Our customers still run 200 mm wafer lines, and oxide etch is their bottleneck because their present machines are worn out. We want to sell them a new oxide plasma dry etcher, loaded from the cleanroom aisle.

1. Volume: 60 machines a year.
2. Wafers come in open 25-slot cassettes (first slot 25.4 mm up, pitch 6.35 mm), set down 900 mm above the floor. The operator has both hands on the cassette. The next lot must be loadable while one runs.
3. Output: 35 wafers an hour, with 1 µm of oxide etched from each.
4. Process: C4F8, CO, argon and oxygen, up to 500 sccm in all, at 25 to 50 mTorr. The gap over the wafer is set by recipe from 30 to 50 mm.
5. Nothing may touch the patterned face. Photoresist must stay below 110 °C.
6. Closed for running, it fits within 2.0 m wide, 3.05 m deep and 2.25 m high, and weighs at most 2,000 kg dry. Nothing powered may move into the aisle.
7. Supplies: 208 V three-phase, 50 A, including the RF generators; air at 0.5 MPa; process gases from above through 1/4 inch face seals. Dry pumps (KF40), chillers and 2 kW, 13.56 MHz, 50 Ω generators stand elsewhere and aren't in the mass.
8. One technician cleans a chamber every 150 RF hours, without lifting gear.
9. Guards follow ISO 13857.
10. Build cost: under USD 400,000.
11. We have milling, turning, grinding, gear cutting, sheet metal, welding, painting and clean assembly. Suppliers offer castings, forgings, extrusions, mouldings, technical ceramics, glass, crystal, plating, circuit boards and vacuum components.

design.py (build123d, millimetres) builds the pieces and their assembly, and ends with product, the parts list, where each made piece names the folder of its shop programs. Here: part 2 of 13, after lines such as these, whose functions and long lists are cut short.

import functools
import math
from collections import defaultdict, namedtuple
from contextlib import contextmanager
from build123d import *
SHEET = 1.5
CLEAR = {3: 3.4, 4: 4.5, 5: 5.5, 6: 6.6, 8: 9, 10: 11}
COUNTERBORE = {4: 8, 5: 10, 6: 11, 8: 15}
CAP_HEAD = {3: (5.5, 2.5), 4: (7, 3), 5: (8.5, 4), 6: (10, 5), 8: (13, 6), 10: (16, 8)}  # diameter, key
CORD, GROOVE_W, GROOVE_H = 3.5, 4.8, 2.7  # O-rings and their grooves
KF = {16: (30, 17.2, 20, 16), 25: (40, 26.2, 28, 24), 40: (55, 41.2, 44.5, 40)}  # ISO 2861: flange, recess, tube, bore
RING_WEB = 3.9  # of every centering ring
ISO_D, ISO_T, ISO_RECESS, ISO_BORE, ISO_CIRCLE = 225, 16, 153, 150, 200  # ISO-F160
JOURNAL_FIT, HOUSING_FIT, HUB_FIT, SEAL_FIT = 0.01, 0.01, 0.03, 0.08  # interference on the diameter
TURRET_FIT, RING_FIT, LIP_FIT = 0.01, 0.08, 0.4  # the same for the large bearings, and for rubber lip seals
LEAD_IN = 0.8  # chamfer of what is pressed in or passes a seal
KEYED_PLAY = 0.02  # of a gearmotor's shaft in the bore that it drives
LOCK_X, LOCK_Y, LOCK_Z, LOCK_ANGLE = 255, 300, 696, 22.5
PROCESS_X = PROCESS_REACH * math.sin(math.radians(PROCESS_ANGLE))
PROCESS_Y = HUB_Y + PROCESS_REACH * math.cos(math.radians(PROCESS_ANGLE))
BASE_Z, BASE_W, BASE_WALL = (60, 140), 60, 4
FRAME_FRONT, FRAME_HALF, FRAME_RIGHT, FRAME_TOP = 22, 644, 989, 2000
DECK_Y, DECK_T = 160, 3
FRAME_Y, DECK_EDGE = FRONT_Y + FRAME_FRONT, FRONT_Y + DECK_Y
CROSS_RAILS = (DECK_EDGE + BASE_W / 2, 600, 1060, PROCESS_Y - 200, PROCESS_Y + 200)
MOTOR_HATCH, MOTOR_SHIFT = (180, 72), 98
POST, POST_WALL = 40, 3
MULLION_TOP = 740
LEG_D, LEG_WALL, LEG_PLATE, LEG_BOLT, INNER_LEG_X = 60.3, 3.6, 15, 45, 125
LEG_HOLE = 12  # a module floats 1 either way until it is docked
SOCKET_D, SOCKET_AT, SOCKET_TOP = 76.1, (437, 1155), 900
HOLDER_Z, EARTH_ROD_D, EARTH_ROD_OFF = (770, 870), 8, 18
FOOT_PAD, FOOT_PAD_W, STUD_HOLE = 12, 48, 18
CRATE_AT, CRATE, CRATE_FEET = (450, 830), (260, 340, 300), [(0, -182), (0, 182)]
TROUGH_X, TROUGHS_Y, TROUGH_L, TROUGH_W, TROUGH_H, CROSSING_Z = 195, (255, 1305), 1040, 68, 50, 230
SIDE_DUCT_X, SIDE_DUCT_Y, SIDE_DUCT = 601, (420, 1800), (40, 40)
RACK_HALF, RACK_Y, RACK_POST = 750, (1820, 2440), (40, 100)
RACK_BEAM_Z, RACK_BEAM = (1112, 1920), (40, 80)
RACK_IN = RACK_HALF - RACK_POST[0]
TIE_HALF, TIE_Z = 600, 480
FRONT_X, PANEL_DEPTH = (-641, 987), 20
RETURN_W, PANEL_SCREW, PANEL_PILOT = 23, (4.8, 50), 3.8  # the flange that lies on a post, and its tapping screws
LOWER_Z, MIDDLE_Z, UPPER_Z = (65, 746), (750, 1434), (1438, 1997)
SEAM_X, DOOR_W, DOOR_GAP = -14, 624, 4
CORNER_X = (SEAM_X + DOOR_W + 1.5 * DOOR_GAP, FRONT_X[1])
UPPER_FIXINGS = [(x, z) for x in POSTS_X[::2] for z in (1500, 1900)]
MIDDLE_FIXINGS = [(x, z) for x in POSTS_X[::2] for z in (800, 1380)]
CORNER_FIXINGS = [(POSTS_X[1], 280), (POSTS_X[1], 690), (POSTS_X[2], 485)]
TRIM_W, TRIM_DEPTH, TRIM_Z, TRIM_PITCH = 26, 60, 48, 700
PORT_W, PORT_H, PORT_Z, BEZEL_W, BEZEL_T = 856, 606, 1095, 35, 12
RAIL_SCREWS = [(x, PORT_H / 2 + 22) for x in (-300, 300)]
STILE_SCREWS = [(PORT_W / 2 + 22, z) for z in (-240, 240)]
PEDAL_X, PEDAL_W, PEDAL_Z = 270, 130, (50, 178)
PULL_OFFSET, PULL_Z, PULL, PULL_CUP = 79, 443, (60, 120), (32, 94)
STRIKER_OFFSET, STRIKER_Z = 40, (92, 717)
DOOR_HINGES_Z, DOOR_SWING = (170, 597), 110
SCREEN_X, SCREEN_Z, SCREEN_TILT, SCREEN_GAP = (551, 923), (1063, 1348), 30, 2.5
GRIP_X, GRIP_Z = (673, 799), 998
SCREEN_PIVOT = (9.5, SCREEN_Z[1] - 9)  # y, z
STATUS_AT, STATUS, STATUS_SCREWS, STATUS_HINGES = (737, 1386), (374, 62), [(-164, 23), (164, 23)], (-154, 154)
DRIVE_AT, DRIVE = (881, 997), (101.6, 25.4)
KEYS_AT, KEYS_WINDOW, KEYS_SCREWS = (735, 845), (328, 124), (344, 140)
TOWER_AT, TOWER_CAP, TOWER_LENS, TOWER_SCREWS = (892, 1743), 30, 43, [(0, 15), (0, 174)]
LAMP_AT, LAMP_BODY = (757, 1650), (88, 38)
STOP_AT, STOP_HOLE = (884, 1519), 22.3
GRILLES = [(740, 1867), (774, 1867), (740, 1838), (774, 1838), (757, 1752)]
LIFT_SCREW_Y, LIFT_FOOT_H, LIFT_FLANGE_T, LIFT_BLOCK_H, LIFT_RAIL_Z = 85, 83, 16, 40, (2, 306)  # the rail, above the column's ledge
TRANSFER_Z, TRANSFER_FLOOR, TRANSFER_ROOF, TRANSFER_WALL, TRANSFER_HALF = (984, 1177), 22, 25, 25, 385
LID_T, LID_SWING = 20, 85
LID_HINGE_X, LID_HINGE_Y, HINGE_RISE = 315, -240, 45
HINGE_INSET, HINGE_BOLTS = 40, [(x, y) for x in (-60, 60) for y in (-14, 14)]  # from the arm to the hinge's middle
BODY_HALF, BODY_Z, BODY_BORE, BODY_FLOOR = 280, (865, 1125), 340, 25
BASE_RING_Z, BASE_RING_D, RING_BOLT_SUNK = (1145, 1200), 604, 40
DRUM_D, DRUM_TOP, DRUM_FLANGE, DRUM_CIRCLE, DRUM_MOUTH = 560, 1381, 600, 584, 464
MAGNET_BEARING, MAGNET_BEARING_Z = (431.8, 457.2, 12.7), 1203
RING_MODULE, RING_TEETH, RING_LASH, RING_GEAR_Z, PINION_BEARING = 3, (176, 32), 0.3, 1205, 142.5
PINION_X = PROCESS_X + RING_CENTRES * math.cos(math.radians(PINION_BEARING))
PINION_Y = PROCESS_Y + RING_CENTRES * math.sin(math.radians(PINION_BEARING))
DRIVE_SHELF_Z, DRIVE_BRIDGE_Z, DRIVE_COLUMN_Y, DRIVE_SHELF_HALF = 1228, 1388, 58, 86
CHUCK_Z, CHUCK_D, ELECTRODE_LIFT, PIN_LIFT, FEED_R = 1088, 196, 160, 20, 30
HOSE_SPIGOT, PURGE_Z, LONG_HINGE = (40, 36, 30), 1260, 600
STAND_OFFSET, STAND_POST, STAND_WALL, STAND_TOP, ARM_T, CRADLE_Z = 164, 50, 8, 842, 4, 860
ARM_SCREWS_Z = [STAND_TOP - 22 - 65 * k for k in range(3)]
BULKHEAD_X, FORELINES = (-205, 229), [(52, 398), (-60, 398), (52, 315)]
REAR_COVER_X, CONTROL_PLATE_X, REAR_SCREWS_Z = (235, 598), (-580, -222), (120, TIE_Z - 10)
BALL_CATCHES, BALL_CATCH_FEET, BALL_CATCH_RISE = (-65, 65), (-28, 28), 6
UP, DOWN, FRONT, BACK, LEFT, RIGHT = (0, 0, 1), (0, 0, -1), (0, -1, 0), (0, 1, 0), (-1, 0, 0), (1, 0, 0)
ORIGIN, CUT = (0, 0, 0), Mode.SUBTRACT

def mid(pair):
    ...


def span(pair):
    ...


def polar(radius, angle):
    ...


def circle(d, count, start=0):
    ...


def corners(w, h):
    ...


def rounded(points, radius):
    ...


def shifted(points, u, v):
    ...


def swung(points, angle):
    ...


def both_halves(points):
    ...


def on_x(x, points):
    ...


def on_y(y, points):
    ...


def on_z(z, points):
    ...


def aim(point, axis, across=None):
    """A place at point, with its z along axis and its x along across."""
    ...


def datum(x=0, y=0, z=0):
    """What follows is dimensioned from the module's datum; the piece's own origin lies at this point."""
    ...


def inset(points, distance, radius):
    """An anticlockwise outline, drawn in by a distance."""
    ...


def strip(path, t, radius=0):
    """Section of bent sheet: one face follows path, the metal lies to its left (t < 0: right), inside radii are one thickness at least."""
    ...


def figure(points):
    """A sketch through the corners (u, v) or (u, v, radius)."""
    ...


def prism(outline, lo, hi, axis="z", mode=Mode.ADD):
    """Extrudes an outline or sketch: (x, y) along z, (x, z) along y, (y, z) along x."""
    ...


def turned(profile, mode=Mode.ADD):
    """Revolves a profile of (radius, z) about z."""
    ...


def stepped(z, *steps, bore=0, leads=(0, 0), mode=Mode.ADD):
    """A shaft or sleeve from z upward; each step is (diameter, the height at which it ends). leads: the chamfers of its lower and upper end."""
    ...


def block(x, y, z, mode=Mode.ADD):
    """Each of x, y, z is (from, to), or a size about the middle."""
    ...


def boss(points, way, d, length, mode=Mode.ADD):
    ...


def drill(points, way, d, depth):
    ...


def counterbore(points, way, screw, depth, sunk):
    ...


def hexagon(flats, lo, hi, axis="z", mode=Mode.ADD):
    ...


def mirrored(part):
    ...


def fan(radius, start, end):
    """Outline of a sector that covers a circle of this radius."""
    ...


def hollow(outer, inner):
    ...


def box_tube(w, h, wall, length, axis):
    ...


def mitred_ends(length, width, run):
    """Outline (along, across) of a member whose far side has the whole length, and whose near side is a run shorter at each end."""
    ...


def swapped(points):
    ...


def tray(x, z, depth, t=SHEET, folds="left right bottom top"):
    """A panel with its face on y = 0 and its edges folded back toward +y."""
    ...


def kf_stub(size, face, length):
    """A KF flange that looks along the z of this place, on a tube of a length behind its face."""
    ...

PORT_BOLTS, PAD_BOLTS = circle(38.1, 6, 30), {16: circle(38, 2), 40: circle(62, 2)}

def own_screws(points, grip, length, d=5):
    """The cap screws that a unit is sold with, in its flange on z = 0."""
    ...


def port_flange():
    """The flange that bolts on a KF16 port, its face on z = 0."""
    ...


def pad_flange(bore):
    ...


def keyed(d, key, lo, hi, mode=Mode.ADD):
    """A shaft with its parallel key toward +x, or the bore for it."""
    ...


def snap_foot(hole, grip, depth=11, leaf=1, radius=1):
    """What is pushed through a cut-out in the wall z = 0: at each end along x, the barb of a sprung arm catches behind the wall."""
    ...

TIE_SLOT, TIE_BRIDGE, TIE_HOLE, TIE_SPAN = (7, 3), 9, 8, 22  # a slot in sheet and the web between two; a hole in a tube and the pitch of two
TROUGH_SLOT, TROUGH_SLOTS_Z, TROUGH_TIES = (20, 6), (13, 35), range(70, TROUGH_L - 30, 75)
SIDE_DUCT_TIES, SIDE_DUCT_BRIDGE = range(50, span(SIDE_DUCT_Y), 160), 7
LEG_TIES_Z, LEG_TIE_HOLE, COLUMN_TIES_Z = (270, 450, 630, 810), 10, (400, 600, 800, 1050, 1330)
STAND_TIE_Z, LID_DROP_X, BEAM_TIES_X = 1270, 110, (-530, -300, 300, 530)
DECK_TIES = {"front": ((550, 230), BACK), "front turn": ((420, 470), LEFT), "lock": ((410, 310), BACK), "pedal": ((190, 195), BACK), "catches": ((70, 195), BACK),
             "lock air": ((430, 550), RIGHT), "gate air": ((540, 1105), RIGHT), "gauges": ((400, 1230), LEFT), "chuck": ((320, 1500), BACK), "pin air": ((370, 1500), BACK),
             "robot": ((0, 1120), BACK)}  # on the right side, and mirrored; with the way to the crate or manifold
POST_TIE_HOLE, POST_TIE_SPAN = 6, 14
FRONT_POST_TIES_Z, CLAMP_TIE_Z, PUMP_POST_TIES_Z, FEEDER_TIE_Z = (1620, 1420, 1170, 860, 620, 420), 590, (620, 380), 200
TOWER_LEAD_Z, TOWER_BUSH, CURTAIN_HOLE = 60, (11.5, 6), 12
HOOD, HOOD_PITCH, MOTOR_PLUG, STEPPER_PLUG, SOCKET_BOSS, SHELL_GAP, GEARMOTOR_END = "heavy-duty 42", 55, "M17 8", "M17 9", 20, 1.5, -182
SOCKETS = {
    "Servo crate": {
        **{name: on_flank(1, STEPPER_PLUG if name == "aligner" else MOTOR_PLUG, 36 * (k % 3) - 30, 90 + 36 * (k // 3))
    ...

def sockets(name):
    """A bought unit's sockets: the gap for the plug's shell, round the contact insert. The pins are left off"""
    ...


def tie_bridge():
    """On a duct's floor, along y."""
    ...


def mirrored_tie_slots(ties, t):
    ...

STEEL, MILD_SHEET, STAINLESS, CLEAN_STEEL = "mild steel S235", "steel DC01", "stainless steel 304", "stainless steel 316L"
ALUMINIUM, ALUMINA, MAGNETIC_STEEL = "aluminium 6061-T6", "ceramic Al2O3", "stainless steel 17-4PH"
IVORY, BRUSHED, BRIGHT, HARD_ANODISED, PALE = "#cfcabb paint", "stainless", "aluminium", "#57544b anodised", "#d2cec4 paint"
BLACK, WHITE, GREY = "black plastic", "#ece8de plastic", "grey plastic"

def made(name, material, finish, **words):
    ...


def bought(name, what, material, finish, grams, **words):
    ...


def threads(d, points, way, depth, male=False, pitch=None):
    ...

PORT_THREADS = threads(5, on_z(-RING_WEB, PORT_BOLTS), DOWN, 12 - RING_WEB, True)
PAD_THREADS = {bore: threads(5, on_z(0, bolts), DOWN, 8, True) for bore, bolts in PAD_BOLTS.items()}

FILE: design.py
BEARINGS = {  # name: (as sold, bore, outside, width)
    "Bearing 6004": ("BEARING 6004", 20, 42, 12),
    "Bearing 6805": ("BEARING 6805", 25, 37, 7),
    "Elbow bearing": ("two-row pivot bearing 10 x 19 x 21, radial clearance 0.01 that its fits take up, vacuum grease", 10, 19, 21),
    "Turret bearing": ("thin section bearing 80 x 100 x 10, radial, clearance C3, 15 kN", 80, 100, 10),
    "Wrist bearing": ("crossed roller bearing 20 x 31 x 5, radial clearance 0.015 that its fits take up, vacuum grease", 20, 31, 5),
    "Magnet bearing": ("thin section bearing 431.8 x 457.2 x 12.7, four-point, radial clearance 0.4", *MAGNET_BEARING),
}


@functools.cache
def make_bearing_ring(name, outer):
    _, bore, outside, width = BEARINGS[name]
    split = bore + 0.32 * (outside - bore)
    with BuildPart() as ring:
        stepped(0, (outside if outer else split, width), bore=split + 0.5 if outer else bore)
    return ring.part


def o_ring(line):
    """An O-ring as it lies in its groove under the face z = 0."""
    level = CORD / 2 - GROOVE_H
    with BuildPart() as ring:
        if isinstance(line, list):
            path = (Pos(0, 0, level) * figure(line)).wire()
            with BuildSketch(Plane(path @ 0, z_dir=path % 0)):
                Circle(CORD / 2)
            sweep(path=path)
        else:
            with Locations((0, 0, level)):
                Torus(line / 2, CORD / 2)
    return ring.part


def seal(name, line):
    """Lists an FKM O-ring by the length of its groove."""
    if isinstance(line, list):
        core = inset(line, line[0][2], 0)
        line = sum(math.dist(a, b) for a, b in zip(core, core[1:] + core[:1])) / math.pi + 2 * line[0][2]
    return bought(name, f"O-ring FKM {line - CORD:.0f} x {CORD}", "rubber FKM", "black rubber", round(0.056 * line, 1))


def lip_seal(shaft, bore, width):
    """Its hollow looks to -z, so that the air on that side presses the lip on the shaft."""
    lip, rim = (shaft - LIP_FIT) / 2, (bore + LIP_FIT) / 2
    with BuildPart() as ring:
        turned([(rim - 1.5, 0), (rim, 0), (rim, width), (lip + 1, width), (lip, 2), (lip + 0.8, 1), (lip + 2, 1), (lip + 2, width - 2), (rim - 1.5, width - 2)])
    return ring.part


def fluid_seal(shaft, bore, width):
    """Magnetic fluid closes the gap round the shaft, which must be magnetic to carry the flux. Two O-rings seal its outside."""
    r = (bore + HUB_FIT) / 2
    with BuildPart() as ring:
        stepped(0, (2 * r, width), bore=shaft + 0.1)
        for z in (0.3 * width, 0.7 * width):
            turned([(r, z - 1.3), (r, z - 0.5), (r - 1.2, z - 1), (r - 1.2, z - 1.3)], CUT)
            turned([(r, z + 1.3), (r - 1.2, z + 1.3), (r - 1.2, z + 1), (r, z + 0.5)], CUT)
    return ring.part


def centering_ring(lip, bore, outside):
    with BuildPart() as ring:
        stepped(-2, (lip, 0), (outside, RING_WEB), (lip, RING_WEB + 2), bore=bore)
    return ring.part


@bought("Centering ring KF16", "centering ring with O-ring, KF16", STAINLESS, BRUSHED, 5)
def make_centering_ring_kf16():
    return centering_ring(17, 16, 29)


@bought("Centering ring ISO160", "centering ring with O-ring and outer ring, ISO160", STAINLESS, BRUSHED, 130)
def make_centering_ring_iso160():
    return centering_ring(ISO_RECESS - 0.3, ISO_BORE, 172)


KF_CLAMP = "hinged stainless clamp KF16 with wing screw"


def clamp_ring(size, outside):
    """The ring of a KF clamp, whose 15 degree flanks lie on the backs of two flanges."""
    def half(r):
        return RING_WEB / 2 + 3 + (rim - r) * math.tan(math.radians(15))

    rim, lip = KF[size][0] / 2, KF[size][2] / 2 + 1
    Cylinder(outside, 16)
    turned([(0, -8), (lip, -8), (lip, -half(lip)), (rim + 1, -half(rim + 1)), (rim + 1, half(rim + 1)), (lip, half(lip)), (lip, 8), (0, 8)], CUT)


def clamp_half(side):
    """The half of the ring that lies toward side * y, with its lug toward +x."""
    clamp_ring(16, 22.5)
    block((16.5, 36.5), 18, 16)
    block(80, (0, -30 * side), 16, CUT)
    block((10, 40), 2, 16, CUT)


@bought("Flange clamp", KF_CLAMP, STAINLESS, BRUSHED, 27)
def make_flange_clamp():
    with BuildPart() as clamp:
        clamp_half(1)
        boss([(-26.5, 0, -8)], UP, 12, 16)  # hinge
        drill([(30.5, 0, 0)], BACK, CLEAR[5], 9)
    return clamp.part


@bought("Flange clamp jaw", KF_CLAMP, STAINLESS, BRUSHED, 30)
def make_flange_clamp_jaw():
    with BuildPart() as jaw:
        clamp_half(-1)
        drill([(-26.5, 0, -8)], UP, 12, 16)
        boss([(30.5, 13, 0)], FRONT, 5, 38)
        boss([(30.5, -9, 0)], FRONT, 11, 8)
        prism([(-12, -5), (-25, -13, 3), (-25, 13, 3), (-12, 5)], 29, 32, "x")  # wings
    return jaw.part


def motor_case(name, frame, bolts, screw, spigot, neck, length, cap, flange=6):
    """Flange on z = 0 with its spigot; below it a round neck, the square stator and the encoder's cap."""
    side, shield = frame / 2, 0.2 * (length - neck) - length
    stator = [p for k in range(4) for p in swung([(side, -0.7 * side), (side, 0.7 * side)], 90 * k)]
    with BuildPart() as case:
        prism(rounded(corners(frame, frame), 4), -flange, 0)
        stepped(-length - cap, (0.82 * frame, -length), (frame - 2, 0), (spigot, 3))
        prism(stator, -length, -neck)
        for z in (5 - length, shield, -neck - 12):  # seams of the end plate and the end shields
            prism(hollow(corners(2 * frame, 2 * frame), inset(stator, 0.8, 0)), z, z + 1.5, mode=CUT)
        for k in range(4):  # the corners are sunk between the shields
            prism(swung(shifted(corners(4, 0.3 * side), 1.2 * side, 0), 45 + 90 * k), shield + 12, -neck - 18, mode=CUT)
        drill(on_z(0, bolts + swung(bolts, 90)), DOWN, CLEAR[screw], flange)
        drill([(0, 0, 3)], DOWN, 20.1, 33)
        boss([(0, 0, -length - cap / 2)], BACK, SOCKET_BOSS, side + 8)
        if "end" in SOCKETS[name]:  # the socket that isn't used is capped
            boss([SOCKETS[name]["end"].at], UP, SOCKET_BOSS, cap / 2)
        sockets(name)
    return case.part


def motor_shaft(d, key, length):
    with BuildPart() as shaft:
        keyed(d, key, length - 18, length - 2)
        stepped(-30, (20, 3), (d, length), leads=(0, LEAD_IN))
    return shaft.part


LIFT_MOTOR = "AC servo motor 60 flange, 400 W, 1.27 N m, 200 V, with brake and encoder"
GEARMOTOR = "AC servo gearmotor 60 flange, 200 W, planetary 20:1, 3 arcmin, 12 N m, 200 V"
MAGNET_MOTOR = "AC servo gearmotor 80 flange, 400 W, planetary 20:1, 24 N m, 200 V"
SMALL_MOTOR_BOLTS, LARGE_MOTOR_BOLTS = circle(70, 2, 45), circle(90, 2, 45)  # two of each motor's four screws


@bought("Lift motor", LIFT_MOTOR, "aluminium and steel", "black paint", 1450)
def make_lift_motor():
    return motor_case("Lift motor", 60, SMALL_MOTOR_BOLTS, 5, 50, 32, 112, 24)


@bought("Lift motor shaft", LIFT_MOTOR, "steel C45", "steel", 115)
def make_lift_motor_shaft():
    return motor_shaft(14, 5, 30)


@bought("Gearmotor", GEARMOTOR, "aluminium and steel", "black paint", 2200)
def make_gearmotor():
    return motor_case("Gearmotor", 60, SMALL_MOTOR_BOLTS, 5, 50, 70, 154, 24)


@bought("Gearmotor shaft", GEARMOTOR, "alloy steel 42CrMo4", "steel", 135)
def make_gearmotor_shaft():
    return motor_shaft(16 - KEYED_PLAY, 5, 37)


@bought("Magnet motor", MAGNET_MOTOR, "aluminium and steel", "#25272c paint", 4300)
def make_magnet_motor():
    return motor_case("Magnet motor", 80, LARGE_MOTOR_BOLTS, 6, 70, 48, 188, 35, 13)


@bought("Magnet motor shaft", MAGNET_MOTOR, "alloy steel 42CrMo4", "steel", 155)
def make_magnet_motor_shaft():
    return motor_shaft(19 - KEYED_PLAY, 6, 35)


STEPPER, STEPPER_BOLTS = "stepper motor NEMA 23, 56 long, shaft 6.35 with flat, 1.2 N m, 24 V, with encoder", corners(47.1, 47.1)[::2]
STEPPER_SHAFT, STEPPER_SHAFT_L, SET_SCREW_Z = 6.35, 21, 15
STEPPER_FLAT, STEPPER_BORE = 5.8 - STEPPER_SHAFT / 2, STEPPER_SHAFT + KEYED_PLAY


@bought("Stepper", STEPPER, "aluminium and steel", "black paint", 680)
def make_stepper():
    with BuildPart() as case:
        prism(rounded(corners(56, 56), 4), -56, 0)
        with Locations(*on_z(0, corners(50, 50))):
            block(12, 12, (-56, -5), CUT)
        stepped(0, (38, 1.6))
        drill(on_z(0, STEPPER_BOLTS + swung(STEPPER_BOLTS, 90)), DOWN, CLEAR[4], 5)
        drill([(0, 0, 1.6)], DOWN, STEPPER_SHAFT + 0.1, 41.6)
        sockets("Stepper")
    return case.part


@bought("Stepper shaft", STEPPER, STAINLESS, "steel", 14)
def make_stepper_shaft():
    with BuildPart() as shaft:
        stepped(-40, (STEPPER_SHAFT, STEPPER_SHAFT_L))
        block((STEPPER_FLAT, STEPPER_SHAFT), STEPPER_SHAFT, (6, STEPPER_SHAFT_L), CUT)
    return shaft.part


PIN_CYLINDER, PIN_CYLINDER_L = "compact air cylinder 20 x 20, inside thread M6, with reed switches and two swivel elbows M5 for 4 tube in its side ports", 57
PIN_CYLINDER_BOLTS, PIN_CYLINDER_TAPS, PIN_CYLINDER_GRIP, PIN_PORTS = corners(25.5, 25.5)[::2], corners(25.5, 25.5)[1::2], 40, [(-4, 25, 7), (4, 25, 43)]


PIN_LEAD = (3, 20.5, 22)  # the reed switches' socket


@bought("Pin cylinder", PIN_CYLINDER, "aluminium", BRIGHT, 150, threads=threads(6, on_z(0, PIN_CYLINDER_TAPS), UP, 16))
def make_pin_cylinder():
    """It is fixed by screws through it, or from behind by its tapped holes."""
    with BuildPart() as body:
        prism(rounded(corners(35.5, 35.5), 4), 0, PIN_CYLINDER_L)
        boss([(x, y + 5, z) for x, y, z in PIN_PORTS], FRONT, 9, 13)  # elbows
        stepped(10, (20, 20 + PIN_LIFT), (10.1, PIN_CYLINDER_L), mode=CUT)
        drill(on_z(0, PIN_CYLINDER_BOLTS), UP, CLEAR[5], PIN_CYLINDER_GRIP)
        drill(on_z(PIN_CYLINDER_GRIP, PIN_CYLINDER_BOLTS), UP, 9, PIN_CYLINDER_L)
        drill(on_z(0, PIN_CYLINDER_TAPS), UP, 6, 16)
        block((PIN_LEAD[0] - 6, PIN_LEAD[0] + 6), (17, PIN_LEAD[1] + 2), (PIN_LEAD[2], PIN_LEAD[2] + PIN_LIFT))  # reed switches
    return body.part


@bought("Pin cylinder rod", PIN_CYLINDER, STAINLESS, BRUSHED, 32, threads=threads(6, [(0, 0, PIN_CYLINDER_L + 6)], DOWN, 19))
def make_pin_cylinder_rod():
    with BuildPart() as rod:
        stepped(10, (19.9, 20), (10, PIN_CYLINDER_L + 6))
        drill([(0, 0, PIN_CYLINDER_L + 6)], DOWN, 6, 19)
    return rod.part

def flag_hinge(moving):
    """Half of a hinge about z. The door lies toward +x, its face on y = 4; a tooth on the knuckle ends the swing. The pin's head keeps the halves together either way up."""
    with BuildPart() as half:
        if moving:
            stepped(0, (7, 60))
            block((0, DOOR_GAP / 2), (0, 18), (5, 60))
            stepped(0, (4.1, 35.9), (5.3, 42), mode=CUT)
            prism(fan(4, 180, 270 + DOOR_SWING), 0, 4.2, mode=CUT)
        else:
            stepped(-60, (7, 4))
            prism(fan(4, -90, 180), 0, 4, mode=CUT)
            block((0, -DOOR_GAP / 2), (0, 18), (-60, -1))
            stepped(0, (4, 36), (5.2, 40))
    return half.part


DOOR_HINGE = "weld-on hinge 7 x 120, captive pin, with stop"


@bought("Door hinge", DOOR_HINGE, STAINLESS, BRUSHED, 35)
def make_door_hinge():
    return flag_hinge(False)


@bought("Door hinge flag", DOOR_HINGE, STAINLESS, BRUSHED, 27)
def make_door_hinge_flag():
    return flag_hinge(True)


CONTINUOUS_HINGE = f"weld-on continuous hinge 7 x {LONG_HINGE}, with stop"


def continuous_hinge(moving):
    """The middle pair of knuckles has the stop; more of them follow in turn on the same pin."""
    middle, half, leaf = flag_hinge(moving), LONG_HINGE // 2, (0, DOOR_GAP / 2 * (1 if moving else -1))
    with BuildPart() as hinge:
        add(middle)
        block(leaf, (4, 18), LONG_HINGE)
        with Locations(*[(0, 0, z) for z in range(60 * moving - half, half, 120) if not -60 <= z <= 0]):
            stepped(0.5, (7, 59.5))
            block(leaf, (0, 18), (0.5, 59.5))
        stepped(-half, (4.1 if moving else 4, half), mode=CUT if moving else Mode.ADD)
    return hinge.part


@bought("Long hinge", CONTINUOUS_HINGE, STAINLESS, BRUSHED, 260)
def make_long_hinge():
    return continuous_hinge(False)


@bought("Long hinge leaf", CONTINUOUS_HINGE, STAINLESS, BRUSHED, 200)
def make_long_hinge_leaf():
    return continuous_hinge(True)


SCREEN_HINGE = "weld-on friction pivot, case 16 x 30, shaft 8, 1.5 N m, 30 degree stop"  # a pair holds the screen's 1.9 N m, at 15 MPa in each shaft
COVER_HINGE = "miniature friction hinge 25 long, pin 2.5, 0.05 N m, 100 degree stop"  # four hold the key cover's 0.11 N m, two the smoked flap's 0.03; 16 MPa in each pin
PIVOT_HALF, PIVOT_GAP, PIVOT_LUG = 15, 3, 40  # the lug's half angle
COVER_SWING, COVER_T, FLAP_AXIS, FLAP_HINGE_L = 100, 3, 3, 25


@bought("Screen hinge", SCREEN_HINGE, STAINLESS, BRUSHED, 48)
def make_screen_hinge():
    """The case, about z. Its foot, toward -y, lies on the back of the front panel."""
    foot = SHEET - SCREEN_PIVOT[0]
    with BuildPart() as case:
        stepped(-PIVOT_HALF, (16, PIVOT_HALF))
        prism(both_halves([(12, foot), (12, foot + 3), (8, foot + 3), (8, 0)]), -PIVOT_HALF, PIVOT_HALF)
        stepped(-PIVOT_HALF, (8.05, PIVOT_HALF), mode=CUT)
        prism(fan(5.8, -PIVOT_LUG - SCREEN_TILT, PIVOT_LUG), -6.1, 6.1, mode=CUT)
    return case.part


@bought("Screen hinge leaf", SCREEN_HINGE, STAINLESS, BRUSHED, 15)
def make_screen_hinge_leaf():
    """The shaft, whose collar toward -z is welded to the screen panel's side."""
    with BuildPart() as shaft:
        stepped(-PIVOT_HALF - PIVOT_GAP, (10, -PIVOT_HALF - 0.2), (8, PIVOT_HALF))
        prism(fan(5.4, -PIVOT_LUG, PIVOT_LUG), -6, 6)
    return shaft.part


@bought("Cover hinge", COVER_HINGE, STAINLESS, BRUSHED, 3)
def make_cover_hinge():
    """About z. The flap lies toward +x, its face on y = FLAP_AXIS."""
    end = FLAP_HINGE_L / 2
    with BuildPart() as hinge:
        stepped(-end, (2 * FLAP_AXIS - 0.5, -4))
        prism(fan(4, -90, 180), -6.1, -4, mode=CUT)
        stepped(-end, (2.5, 5.1), (2 * FLAP_AXIS - 0.5, end))
        for z in ((-end, -6.5), (5.5, end)):
            block((-1, 0), (0, FLAP_AXIS + COVER_T + 1), z)
    return hinge.part


@bought("Cover hinge leaf", COVER_HINGE, STAINLESS, BRUSHED, 4)
def make_cover_hinge_leaf():
    back = FLAP_AXIS + COVER_T
    with BuildPart() as leaf:
        stepped(-6, (2 * FLAP_AXIS - 0.5, 5))
        block((0, 1), (0, back + 0.8), (-3.5, 5))
        block((1, 12), (back, back + 0.8), FLAP_HINGE_L - 1)  # lies on the flap's back
        drill([(0, 0, -6)], UP, 2.55, 11)
        prism(fan(4, 180, 270 + COVER_SWING), -6, -3.9, mode=CUT)
    return leaf.part


LID_HINGE = "spring-balanced torque hinge, shaft 16, spring set up to 60 N m, friction 10 N m, 85 degree stop, with four screws M6"  # a pair balances a lid's 50 or 64 N m to within 6


def hinge_holes(x, y):
    return both_halves(shifted(HINGE_BOLTS, x - HINGE_INSET, y))


@bought("Lid hinge", LID_HINGE, STAINLESS, BRUSHED, 1500, threads=threads(6, on_z(-HINGE_RISE, HINGE_BOLTS), DOWN, 10, True))
def make_lid_hinge():
    """Two cheeks on a base, and between them the spring under its cover. The lid lies toward +y; the shaft stands out at one end."""
    with BuildPart() as hinge:
        block(138, 46, (-HINGE_RISE, 10 - HINGE_RISE))
        for x in (-27.9, 19.9):
            prism([(-23, -HINGE_RISE), (23, -HINGE_RISE), (23, 28), (-23, 28, 22)], x, x + 8, "x")
        prism([(-17, -HINGE_RISE), (23, -HINGE_RISE), (23, 24, 3), (-17, 24, 10)], -19.9, 19.9, "x")
        block(39.8, (14, 15), (23, 24), CUT)  # the cover's seam
        block(38, (-13, 9), (20, 31))  # the spring's clamp
        own_screws([(x, -2) for x in (-12, 0, 12)], 31, 4)
        with Locations((0, 0, -HINGE_RISE)):
            own_screws(HINGE_BOLTS, 10, 20, 6)
        drill([(-30, 0, 0)], RIGHT, 16.1, 60)
        prism(fan(13, -30, 30 + LID_SWING), -8.1, 8.1, "x", CUT)
    return hinge.part


@bought("Lid hinge shaft", LID_HINGE, STAINLESS, BRUSHED, 140, threads=threads(12, [(10, 0, 0)], RIGHT, 15, True))
def make_lid_hinge_shaft():
    with BuildPart() as shaft:
        with Locations(aim(ORIGIN, RIGHT)):
            stepped(-HINGE_INSET - 27, (16, -12), (26, -10), (16, 9.5), (12, 25), leads=(0, LEAD_IN))
        block(18, (0, 10), 5)  # key
        prism(fan(12, -30, 30), -HINGE_INSET - 8, 8 - HINGE_INSET, "x")  # stop lug
    return shaft.part


STOP_BUTTON = "emergency-off button 22 mm, 56 mm head, twist release, with guard"


@bought("Stop button guard", STOP_BUTTON, "PA6", BLACK, 40, threads=threads(22, [ORIGIN], DOWN, 14, True))
def make_stop_button_guard():
    with BuildPart() as guard:
        turned([(0, -14), (11, -14), (11, 0), (38, 0), (38, 32), (35, 32), (35, 3), (14, 3), (14, 12), (8, 12), (8, 0), (0, 0)])
        block(80, 30, (10, 32), CUT)
    return guard.part


@bought("Stop button head", STOP_BUTTON, "PA6", "#c8202c plastic", 25)
def make_stop_button_head():
    with BuildPart() as head:
        turned([(0, 5), (8, 5), (8, 17), (28, 17), (28, 29, 5), (0, 31)])
        with PolarLocations(22, 6):
            block(12, 2, (28, 32), CUT)  # grip
    return head.part


@bought("Stop button contacts", "contact block 2 NC with fixing ring M22, 24 V", "PA6", GREY, 32, threads=threads(22, [ORIGIN], DOWN, 14))
def make_stop_button_contacts():
    with BuildPart() as contacts:
        block(30, 40, (-45, 0))
        drill([ORIGIN], DOWN, 22, 14)
    return contacts.part


@bought("Flush pull", "flush pull 60 x 120, with spring clips", STAINLESS, "chrome", 90)
def make_flush_pull():
    with BuildPart() as pull:
        prism(rounded(corners(*PULL), 3), -2, 0, "y")
        with Locations(aim(ORIGIN, FRONT, UP)):
            snap_foot(PULL_CUP[::-1], SHEET, 18, 0.4, 3)
        prism(rounded(corners(PULL_CUP[0] - 4, PULL_CUP[1] - 6), 2), -2, 16.5, "y", CUT)
    return pull.part


PRESSURE_SWITCH, SWITCH_HOOD = "atmosphere pressure switch 24 V on a KF16 port flange with six screws M5", [(0, 68), (17, 68), (17, 112, 5), (0, 112)]


def switch_stem():
    stepped(6, (20, 10), (10, 62))
    hexagon(19, 32, 52)
    hexagon(27, 56, 68)
    drill([ORIGIN], UP, 4.6, 60)


@bought("Chamber switch", PRESSURE_SWITCH, CLEAN_STEEL, BRUSHED, 235, threads=PORT_THREADS)
def make_chamber_switch():
    with BuildPart() as stem:
        port_flange()
        switch_stem()
    return stem.part


@bought("Chamber switch hood", PRESSURE_SWITCH, "PC", "#1f6f96 plastic", 60)
def make_chamber_switch_hood():
    with BuildPart() as hood:
        turned(SWITCH_HOOD)
    return hood.part


@bought("Lock gauge", "Pirani gauge with atmosphere switch, 24 V, flange with O-ring and two screws M5", CLEAN_STEEL, "blackened steel", 280, threads=PAD_THREADS[16])
def make_lock_gauge():
    with BuildPart() as gauge:
        pad_flange(16)
        with Locations(*on_z(8, swung(PAD_BOLTS[16], 60) + swung(PAD_BOLTS[16], -60))):  # the gauge's own four screws
            stepped(0, (CAP_HEAD[5][0], 5))
            hexagon(CAP_HEAD[5][1], 2, 5, mode=CUT)
        switch_stem()
        turned(SWITCH_HOOD)
        sockets("Lock gauge")
    return gauge.part


def valve_actuator():
    """Bonnet and piston case, from z = 0 upward."""
    stepped(0, (24, 26))
    hexagon(27, 3, 20)
    turned([(0, 26), (30, 26), (30, 29), (29.4, 29.5), (30, 30), (30, 45), (29.4, 45.5), (30, 46), (30, 76, 2), (0, 76)])
    boss([(28, 0, 34)], RIGHT, 9, 20)  # air fitting


MANOMETER, MANOMETER_PLUG = "capacitance manometer KF16, 0.1 to 10 Torr, 24 V", shifted(rounded(corners(40, 15), 3), 0, -12)


@bought("Manometer", MANOMETER, STAINLESS, "#b9b7ae paint", 750)
def make_manometer():
    with BuildPart() as gauge:
        kf_stub(16, aim(ORIGIN, DOWN), 26)
        turned([(0, 25), (40, 25, 5), (40, 118), (0, 118)])
        block((39.5, 41), 0.8, (30, 118), CUT)  # the can's seam
    return gauge.part


@bought("Lid manometer", "heated capacitance manometer KF16, 0.1 to 1000 mTorr, 24 V", STAINLESS, "#b9b7ae paint", 830)
def make_lid_manometer():
    """It opens above the baffle, and gives the throttle the etch pressure: 20 to 60 mTorr."""
    with BuildPart() as gauge:
        kf_stub(16, aim(ORIGIN, DOWN), 26)
        turned([(0, 25), (40, 25, 5), (40, 126, 3), (0, 126)])
        with Locations(aim((37, 0, 39), RIGHT)):
            stepped(0, (9, 3), bore=5, mode=CUT)  # the can's sunk screw
            hexagon(2.5, 1, 3, mode=CUT)
        prism(MANOMETER_PLUG, 126, 150)
    return gauge.part


@bought("Manometer cap", MANOMETER, "PC", "#5c1f26 plastic", 80)
def make_manometer_cap():
    with BuildPart() as cap:
        turned([(0, 118), (41, 118), (41, 128, 3), (33, 128), (33, 126), (0, 126)])
        prism(MANOMETER_PLUG, 126, 150)
    return cap.part


# ---------------------------------------------------------------- frame

BASE_H, DECK_TOP = span(BASE_Z), BASE_Z[1] + DECK_T
SIDE_RAIL_X, RACK_RAIL_X = FRAME_HALF - BASE_W / 2, RACK_HALF - BASE_W / 2
FOOT_Y = FRAME_Y + BASE_W / 2
SIDE_FEET_Y = (CROSS_RAILS[0] + BASE_W, CROSS_RAILS[2])
RACK_FEET_Y = (BASE_W, span(RACK_Y) - BASE_W)
PAD_FEET = both_halves([(SIDE_RAIL_X, y) for y in SIDE_FEET_Y]) + [(SEAM_X, FOOT_Y), (FRAME_RIGHT - BASE_W / 2, FOOT_Y)]
FEET = PAD_FEET + both_halves([(RACK_RAIL_X, RACK_Y[0] + y) for y in RACK_FEET_Y])
PEDAL_SCREWS = both_halves([(67, 114)])
CATCH_SCREWS = [(20, 0)]
TRIM_SCREWS_Z = [mid((TRIM_Z, FRAME_TOP)) + k * TRIM_PITCH for k in (-1, 1)]
HEAD_X = (-FRAME_HALF, FRAME_RIGHT)
REAR_PLATES = (BULKHEAD_X, REAR_COVER_X, CONTROL_PLATE_X)
DUCT_OFFSET = 18


def rear_screws(x):
    return [(u, z) for u in (x[0] + 20, x[1] - 20) for z in REAR_SCREWS_Z]


def stud_holes(points):
    drill(on_z(-BASE_H / 2, points), UP, STUD_HOLE, BASE_WALL)


@made("Side rail", STEEL, IVORY)
def make_side_rail():
    with BuildPart() as rail:
        box_tube(BASE_W, BASE_H, BASE_WALL, RACK_Y[0] - FRAME_Y, "y")
        stud_holes([(0, y - FRAME_Y) for y in SIDE_FEET_Y])
    return rail.part


@made("Cross rail", STEEL, IVORY)
def make_cross_rail():
    """All are drilled in one jig; the front one takes the pedal trays."""
    with BuildPart() as rail:
        box_tube(BASE_W, BASE_H, BASE_WALL, 2 * (FRAME_HALF - BASE_W), "x")
        with datum(BASE_W - FRAME_HALF, 0, mid(BASE_Z)):
            drill(on_y(-BASE_W / 2, both_halves(shifted(PEDAL_SCREWS, PEDAL_X, 0))), BACK, 5, BASE_WALL)
    return rail.part


@made("Centre stub", STEEL, IVORY)
def make_centre_stub():
    with BuildPart() as stub:
        box_tube(BASE_W, BASE_H, BASE_WALL, DECK_Y - FRAME_FRONT, "y")
        stud_holes([(0, BASE_W / 2)])
        drill(on_x(-BASE_W / 2, shifted(CATCH_SCREWS, 0, STRIKER_Z[0] - mid(BASE_Z))), RIGHT, 4, BASE_W)
    return stub.part


@made("Wing rail", STEEL, IVORY)
def make_wing_rail():
    length = FRAME_RIGHT - FRAME_HALF
    with BuildPart() as rail:
        box_tube(BASE_W, BASE_H, BASE_WALL, length, "x")
        stud_holes([(length - BASE_W / 2, 0)])
    return rail.part


@made("Rack sill", STEEL, IVORY)
def make_rack_sill():
    with BuildPart() as sill:
        box_tube(BASE_W, BASE_H, BASE_WALL, 2 * RACK_HALF, "x")
        prism(mitred_ends(2 * RACK_HALF, BASE_W, BASE_W), -BASE_H, BASE_H, mode=Mode.INTERSECT)
        with datum(-RACK_HALF):
            drill([(u, BASE_W / 2, z - mid(BASE_Z)) for x in REAR_PLATES for u, z in rear_screws(x)[::2]], FRONT, 5, BASE_WALL)
    return sill.part


@made("Rack rail", STEEL, IVORY)
def make_rack_rail():
    with BuildPart() as rail:
        box_tube(BASE_W, BASE_H, BASE_WALL, span(RACK_Y), "y")
        prism(swapped(mitred_ends(span(RACK_Y), BASE_W, BASE_W)), -BASE_H, BASE_H, mode=Mode.INTERSECT)
        stud_holes([(0, y) for y in RACK_FEET_Y])
    return rail.part


@made("Foot pad", STEEL, IVORY)
def make_foot_pad():
    with BuildPart() as pad:
        block(FOOT_PAD_W, FOOT_PAD_W, (0, FOOT_PAD))
        drill([ORIGIN], UP, 16, FOOT_PAD)
    return pad.part


@bought("Levelling foot", "stainless levelling foot M16 x 80, base 62, 1000 kg", STAINLESS, "chrome", 450, threads=threads(16, [(0, 0, 24)], UP, 80, True))
def make_levelling_foot():
    with BuildPart() as foot:
        turned([(0, 0), (31, 0), (31, 13, 3), (8, 16), (8, 104), (0, 104)])
        hexagon(22, 15, 24)
    return foot.part


@made("Deck", STEEL, IVORY)
def make_deck():
    """A cassette lift's motor drops into its hatch until the shaft is free, moves outward past the column, and lifts out."""
    with BuildPart() as deck, datum(y=DECK_EDGE):
        block(2 * SIDE_RAIL_X, (DECK_EDGE, RACK_Y[0]), (0, DECK_T))
        drill(on_z(0, both_halves(shifted(CRATE_FEET, *CRATE_AT))), UP, 5, DECK_T)
        for side in (1, -1):
            prism(shifted(rounded(corners(*MOTOR_HATCH), 6), side * (LOCK_X + MOTOR_SHIFT / 2), LOCK_Y - LIFT_SCREW_Y), 0, DECK_T, mode=CUT)
        mirrored_tie_slots(DECK_TIES, DECK_T)
    return deck.part


@made("Cable trough", MILD_SHEET, IVORY)
def make_cable_trough():
    with BuildPart() as trough:
        prism(strip(both_halves([(TROUGH_W / 2, TROUGH_H), (TROUGH_W / 2, 0)]), -SHEET), 0, TROUGH_L, "y")
        with Locations(*[(0, y, z) for y in TROUGH_TIES for z in TROUGH_SLOTS_Z]):
            prism(rounded(corners(*TROUGH_SLOT), 2), -TROUGH_W, TROUGH_W, "x", CUT)  # for cable ties
    return trough.part


@bought("Side duct", f"self-adhesive slotted wiring duct {SIDE_DUCT[0]} x {SIDE_DUCT[1]}, {span(SIDE_DUCT_Y)} long, with tie bridges", "PVC", "#8a8d8e plastic", 420)
def make_side_duct():
    w, h = SIDE_DUCT
    with BuildPart() as duct:
        prism(both_halves([(w / 2, 0), (w / 2, h), (w / 2 - 2, h), (w / 2 - 2, 2)]), 0, span(SIDE_DUCT_Y), "y")
        with Locations(*[(0, y, 0) for y in range(30, span(SIDE_DUCT_Y), 30)]):
            block(w, 8, (12, h), CUT)
        with Locations(*[(0, y, 0) for y in SIDE_DUCT_TIES]):
            tie_bridge()
    return duct.part


@made("Front post", STEEL, IVORY)
def make_front_post():
    with BuildPart() as post:
        box_tube(POST, POST, POST_WALL, FRAME_TOP - POST - BASE_Z[1], "z")
        with datum(z=BASE_Z[1]):
            drill(sorted({(0, -POST / 2, z) for _, z in UPPER_FIXINGS + MIDDLE_FIXINGS + CORNER_FIXINGS}), BACK, CLEAR[5], POST)
            drill([(-POST / 2, 0, z) for z in TRIM_SCREWS_Z], RIGHT, 5, POST)
        with datum(z=BASE_Z[1]):  # for cable ties, where a panel or trim lies against the post
            drill(on_y(-POST / 2, both_halves([(POST_TIE_SPAN / 2, z) for z in FRONT_POST_TIES_Z if z < LOWER_Z[1]])), BACK, POST_TIE_HOLE, POST)
            drill(on_x(-POST / 2, both_halves([(POST_TIE_SPAN / 2, CLAMP_TIE_Z)])), RIGHT, POST_TIE_HOLE, POST)
    return post.part


@made("Front head", STEEL, IVORY)
def make_front_head():
    with BuildPart() as head:
        box_tube(POST, POST, POST_WALL, span(HEAD_X), "x")
        drill([(span(HEAD_X) / 2 + k * TRIM_PITCH, 0, POST / 2) for k in (-1, 1)], DOWN, 5, POST_WALL)
    return head.part


@made("Mullion", STEEL, IVORY)
def make_mullion():
    with BuildPart() as post:
        box_tube(POST, POST, POST_WALL, MULLION_TOP - BASE_Z[1], "z")
        drill(on_x(-POST / 2, shifted(CATCH_SCREWS, -POST / 2, STRIKER_Z[1] - BASE_Z[1])), RIGHT, 4, POST)
    return post.part


def leg(top):
    with BuildPart() as tube:
        stepped(0, (LEG_D, top - LEG_PLATE - DECK_TOP), bore=LEG_D - 2 * LEG_WALL)
        for z in (z - DECK_TOP for z in LEG_TIES_Z if z < top):  # a cable tie goes in at one hole and out at the next
            for u, v in circle(2, 4, 45):
                drill([(u * LEG_D / 2, v * LEG_D / 2, z)], (-u, -v, 0), LEG_TIE_HOLE, 2 * LEG_WALL)
    return tube.part


@made("Lock leg", STEEL, IVORY)
def make_lock_leg():
    return leg(LOCK_Z)


@made("Transfer leg", STEEL, IVORY)
def make_transfer_leg():
    return leg(TRANSFER_Z[0])


@made("Process leg", STEEL, IVORY)
def make_process_leg():
    return leg(BODY_Z[0])


@made("Leg plate", STEEL, IVORY)
def make_leg_plate():
    """The tops of all plates are milled to height, and their holes drilled, in one set-up of the welded frame."""
    with BuildPart() as plate:
        prism(rounded(both_halves([(32, -32), (32, LEG_BOLT + 15)]), 8), 0, LEG_PLATE)
        drill([(0, LEG_BOLT, 0)], UP, LEG_HOLE, LEG_PLATE)
    return plate.part


@made("Hoist post", STEEL, IVORY)
def make_hoist_post():
    with BuildPart() as tube:
        stepped(0, (SOCKET_D, SOCKET_TOP - DECK_T - DECK_TOP), bore=SOCKET_D - 2 * LEG_WALL)
    return tube.part


@made("Hoist post cap", STEEL, IVORY)
def make_hoist_post_cap():
    with BuildPart() as cap:
        stepped(0, (SOCKET_D, DECK_T))
    return cap.part


@made("Stick holder", STEEL, IVORY)
def make_stick_holder():
    reach = -EARTH_ROD_OFF - 12
    with BuildPart() as holder:
        prism(strip([(reach, 0), (0, 0), (0, span(HOLDER_Z)), (reach, span(HOLDER_Z))], DECK_T), -14, 14, "x")
        drill([(0, -EARTH_ROD_OFF, 0)], UP, EARTH_ROD_D + 1, span(HOLDER_Z))
    return holder.part


@bought("Earthing stick", "earthing stick 10 kV with insulated handle and lead", "steel and PVC", BLACK, 70)
def make_earthing_stick():
    """It drains the chuck and the matching network before service."""
    with BuildPart() as stick:
        turned([(0, -108), (EARTH_ROD_D / 2, -108, 2), (EARTH_ROD_D / 2, 0), (7, 0), (9, 85, 5), (0, 85)])
    return stick.part


POST_HOLES_Z = (700, 995)  # tapped, for the bay's partition


@made("Rack post", STEEL, IVORY)
def make_rack_post():
    top, half = FRAME_TOP - BASE_Z[1], RACK_POST[1] / 2
    with BuildPart() as post:
        box_tube(*RACK_POST, POST_WALL, top, "z")
        prism([(half, top), (-half, top), (-half, top - RACK_BEAM[1])], -half, half, "x", CUT)
        drill([(0, half, z) for z in POST_HOLES_Z], FRONT, 5, POST_WALL)
    return post.part


@made("Rack top beam", STEEL, IVORY)
def make_rack_top_beam():
    with BuildPart() as beam:
        box_tube(*RACK_BEAM, POST_WALL, span(RACK_Y), "y")
        prism(mitred_ends(span(RACK_Y), RACK_BEAM[1], RACK_POST[1]), -RACK_BEAM[0], RACK_BEAM[0], "x", Mode.INTERSECT)
    return beam.part


@made("Rack beam", STEEL, IVORY)
def make_rack_beam():
    with BuildPart() as beam:
        box_tube(*RACK_BEAM, POST_WALL, 2 * RACK_IN, "x")
        drill([(RACK_IN + x + u, RACK_BEAM[0] / 2, BALL_CATCH_RISE) for x in BALL_CATCHES for u in BALL_CATCH_FEET], FRONT, 4, POST_WALL)
        holes = [(x, k * TIE_SPAN) for x in BEAM_TIES_X for k in (-1, 0, 1)] + both_halves([(LID_DROP_X + k * TIE_SPAN / 2, 0) for k in (-1, 1)])
        drill(on_y(-RACK_BEAM[0] / 2, shifted(holes, RACK_IN, 0)), BACK, TIE_HOLE, POST_WALL)  # for cable ties
    return beam.part


@made("Rack side beam", STEEL, IVORY)
def make_rack_side_beam():
    with BuildPart() as beam:
        box_tube(*RACK_BEAM, POST_WALL, span(RACK_Y) - 2 * RACK_POST[1], "y")
    return beam.part


@made("Rack tie", STEEL, IVORY)
def make_rack_tie():
    with BuildPart() as tie:
        box_tube(POST, POST, POST_WALL, 2 * TIE_HALF, "x")
        drill([(u + TIE_HALF, POST / 2, z - TIE_Z) for x in REAR_PLATES for u, z in rear_screws(x)[1::2]], FRONT, 5, POST_WALL)
    return tie.part

@made("Pump post", STEEL, IVORY)
def make_pump_post():
    with BuildPart() as post:
        box_tube(STAND_POST, STAND_POST, STAND_WALL, STAND_TOP - BASE_Z[1], "z")
        drill([(0, STAND_POST / 2, z - BASE_Z[1]) for z in ARM_SCREWS_Z], FRONT, 8, STAND_WALL)
        with datum(z=BASE_Z[1]):  # for cable ties
            holes = both_halves([(POST_TIE_SPAN / 2, z) for z in PUMP_POST_TIES_Z]) + [(0, FEEDER_TIE_Z + k * POST_TIE_SPAN / 2) for k in (1, -1)]
            drill(on_y(-STAND_POST / 2, holes), BACK, POST_TIE_HOLE, STAND_WALL)
            drill(on_x(-STAND_POST / 2, both_halves([(POST_TIE_SPAN / 2, PUMP_POST_TIES_Z[1])])), RIGHT, POST_TIE_HOLE, STAND_POST)
    return post.part


SLIDE_SCREWS, SLIDE_Z = [(-300, 0), (-90, 0)], 818
STAND_Y = RACK_Y[1] - POST


@made("Right pump arm", STEEL, IVORY)
def make_right_pump_arm():
    """Origin on the post's rear face. One flange lies on that face, the other caps the post."""
    top, web, edge = STAND_TOP - SLIDE_Z, -STAND_POST / 2 - ARM_T, STAND_POST / 2
    foot, relief = top - 180, ARM_T + 2
    with BuildPart() as arm:
        prism([(-relief, top - relief), (-350, top - relief, 3), (-350, -45, 3), (-130, -45, 20), (-STAND_POST, -110, 20), (-STAND_POST, foot, 3), (-relief, foot)], web - ARM_T, web, "x")
        prism(strip([(web, -20), (web, 0), (edge, 0)], ARM_T), foot, top - relief)
        prism(strip([(web, 0), (web, top), (edge, top)], ARM_T), -STAND_POST, -relief, "y")
        drill(on_x(web, SLIDE_SCREWS), LEFT, 4, ARM_T)
        drill([(0, 0, z - SLIDE_Z) for z in ARM_SCREWS_Z], BACK, CLEAR[8], ARM_T)
    return arm.part


@made("Left pump arm", STEEL, IVORY)
def make_left_pump_arm():
    return mirrored(make_right_pump_arm())


BRIDGE_BOLTS = [(0, -16), (0, 16)]


@made("Drive column", STEEL, IVORY)
def make_drive_column():
    with BuildPart() as column:
        box_tube(BASE_W, BASE_W, BASE_WALL, DRIVE_BRIDGE_Z - 12 - DECK_TOP, "z")
        drill([(side * TIE_SPAN / 2, -BASE_W / 2, z - DECK_TOP) for side in (1, -1) for z in COLUMN_TIES_Z], BACK, TIE_HOLE, BASE_W)
    return column.part


@made("Drive column cap", STEEL, IVORY)
def make_drive_column_cap():
    with BuildPart() as cap:
        prism(rounded(corners(BASE_W, BASE_W), 6), 0, 12)
        drill(on_z(0, BRIDGE_BOLTS), UP, 8, 12)
    return cap.part


def by_pinion(points):
    """From the right chamber's axis, with x toward its pinion, to the middle between the pinions."""
    return shifted(swung(points, PINION_BEARING), PROCESS_X, PROCESS_Y - PINION_Y)


SHELF_BOLTS = both_halves(by_pinion([polar(DRUM_CIRCLE / 2, angle) for angle in (-15, 15)]))
SHELF_FOOT_Z, SHELF_GRIP = BASE_RING_Z[1] + SHEET, 12.5


def shelf_plate(height):
    """It fills the corner between the two magnet covers, and goes round the column."""
    half = by_pinion([(300, DRIVE_SHELF_HALF, 8), (260, DRIVE_SHELF_HALF), (260, -DRIVE_SHELF_HALF), (365, -DRIVE_SHELF_HALF, 8)])
    prism(both_halves(half), 0, height)
    drill(on_z(0, both_halves(by_pinion([(0, 0)]))), UP, DRUM_D + 4, height)
    prism(shifted(rounded(corners(BASE_W + 0.6, BASE_W + 0.6), 6), 0, DRIVE_COLUMN_Y), 0, height, mode=CUT)
    drill(on_z(0, SHELF_BOLTS), UP, CLEAR[5], height)


@made("Drive shelf", ALUMINIUM, BRIGHT)
def make_drive_shelf():
    """A case round both pinions. It is screwed to the chambers' base rings, which so give the gears their centres, and it draws the column's top into line."""
    seat = DRIVE_SHELF_Z - SHELF_FOOT_Z
    with BuildPart() as shelf:
        shelf_plate(seat + 12)
        with Locations((PINION_X, 0, 0), (-PINION_X, 0, 0)):
            stepped(0, (RING_MODULE * (RING_TEETH[1] + 4), seat - 4), (36, seat), (42 - HOUSING_FIT, seat + 12), mode=CUT)
        drill(on_z(SHELF_GRIP, SHELF_BOLTS), UP, COUNTERBORE[5], seat)
    return shelf.part


@made("Pinion guard", STAINLESS, BRUSHED)
def make_pinion_guard():
    """The floor of that case."""
    with BuildPart() as floor:
        shelf_plate(SHEET)
    return floor.part


# ---------------------------------------------------------------- front

DRIVE_SCREWS = [(-56, 0), (56, 0)]
PORT_SCREWS = [p for turn in (0, 180) for p in swung(RAIL_SCREWS + STILE_SCREWS, turn)]


def window(at, size, radius=1):
    prism(shifted(rounded(corners(*size), radius), *at), 0, SHEET, "y", CUT)


def hung_panel(x, z, fixings):
    """A tray whose sides return inward, to be screwed to the posts from behind."""
    section = [(x[0] + RETURN_W, FRAME_FRONT), (x[0], FRAME_FRONT), (x[0], 0), (x[1], 0), (x[1], FRAME_FRONT), (x[1] - RETURN_W, FRAME_FRONT)]
    prism(strip(section, SHEET), z[0] + 2 * SHEET, z[1] - 2 * SHEET)
    prism(strip([(PANEL_DEPTH, z[0]), (0, z[0]), (0, z[1]), (PANEL_DEPTH, z[1])], -SHEET), x[0] + 2 * SHEET, x[1] - 2 * SHEET, "x")
    drill(on_y(FRAME_FRONT, fixings), FRONT, PANEL_PILOT, SHEET)


@made("Upper panel", STAINLESS, BRUSHED)
def make_upper_panel():
    with BuildPart() as panel, datum(z=UPPER_Z[0]):
        hung_panel(FRONT_X, UPPER_Z, UPPER_FIXINGS)
        with Locations(*[(x + 4.8 * (k - 2.5), 0, z) for x, z in GRILLES for k in range(6)]):
            block(2.2, (0, SHEET), 19, CUT)
        window(LAMP_AT, LAMP_BODY)
        drill(on_y(0, [STOP_AT]), BACK, STOP_HOLE, SHEET)
        drill(on_y(0, shifted(TOWER_SCREWS, *TOWER_AT)), BACK, CLEAR[4], SHEET)
        drill(on_y(0, shifted([(0, TOWER_LEAD_Z)], *TOWER_AT)), BACK, 12, SHEET)  # the tower's cable
    return panel.part


@made("Middle panel", STAINLESS, BRUSHED)
def make_middle_panel():
    with BuildPart() as panel, datum(z=MIDDLE_Z[0]):
        hung_panel(FRONT_X, MIDDLE_Z, MIDDLE_FIXINGS)
        window((0, PORT_Z), (PORT_W, PORT_H))
        window((mid(SCREEN_X), mid(SCREEN_Z)), (span(SCREEN_X) + 4, span(SCREEN_Z) + 2 * SCREEN_GAP))
        block(GRIP_X, (0, SHEET), (GRIP_Z, SCREEN_Z[0]), CUT)
        window(STATUS_AT, (290, 36))
        window(DRIVE_AT, (DRIVE[0] + 1.4, DRIVE[1] + 1.6))
        window(KEYS_AT, KEYS_WINDOW)
        drill(on_y(0, shifted(PORT_SCREWS, 0, PORT_Z) + shifted(corners(*KEYS_SCREWS), *KEYS_AT)), BACK, CLEAR[4], SHEET)
        drill(on_y(0, shifted(STATUS_SCREWS, *STATUS_AT)), BACK, 10, SHEET)
        drill(on_y(0, shifted(DRIVE_SCREWS, *DRIVE_AT)), BACK, CLEAR[3], SHEET)
    return panel.part


@made("Corner panel", STAINLESS, BRUSHED)
def make_corner_panel():
    with BuildPart() as panel, datum(CORNER_X[0], 0, LOWER_Z[0]):
        hung_panel(CORNER_X, LOWER_Z, CORNER_FIXINGS)
    return panel.part


@made("Door boss", STAINLESS, BRUSHED)
def make_door_boss():
    """It holds a load door off its carrier, and is the striker of a service door."""
    with BuildPart() as post:
        stepped(0, (16, FRAME_FRONT - SHEET), bore=5)
    return post.part


def trim(length):
    with BuildPart() as angle:
        prism(strip([(0, TRIM_DEPTH), (0, 0), (TRIM_W, 0)], SHEET), -length / 2, length / 2)
        drill([(0, FRAME_FRONT + POST / 2, k * TRIM_PITCH) for k in (-1, 1)], RIGHT, CLEAR[5], SHEET)
    return angle.part


@made("Side trim", STAINLESS, BRUSHED)
def make_side_trim():
    return trim(FRAME_TOP - TRIM_Z)


@made("Top trim", STAINLESS, BRUSHED)
def make_top_trim():
    return trim(span(HEAD_X) + 2 * TRIM_W)


def service_door(side):
    """Origin on the seam between the doors."""
    with BuildPart() as door, datum(z=LOWER_Z[0]):
        tray(sorted(side * (DOOR_GAP / 2 + x) for x in (0, DOOR_W)), LOWER_Z, PANEL_DEPTH)
        with Locations((side * PEDAL_X - SEAM_X, 0, 0)):
            block(PEDAL_W, (0, PANEL_DEPTH), PEDAL_Z, CUT)
        window((side * PULL_OFFSET, PULL_Z), PULL_CUP, 3)
        drill([(side * STRIKER_OFFSET, 0, z) for z in STRIKER_Z], BACK, CLEAR[5], SHEET)
    return door.part


@made("Left service door", STAINLESS, BRUSHED)
def make_left_service_door():
    return service_door(-1)


@made("Right service door", STAINLESS, BRUSHED)
def make_right_service_door():
    return service_door(1)


@bought("Door catch", "magnetic catch with interlock contact, 40 N, 24 V, with its lead and screw", "PA6", BLACK, 45, threads=threads(4, on_x(-13, CATCH_SCREWS), LEFT, 5, True))
def make_door_catch():
    with BuildPart() as catch:
        block(26, (0, 38), 16)
        counterbore(on_x(13, CATCH_SCREWS), LEFT, 4, 26, 11)
        with Locations(aim(on_x(-13, CATCH_SCREWS)[0], RIGHT)):
            own_screws([(0, 0)], 15, 20, 4)
    return catch.part
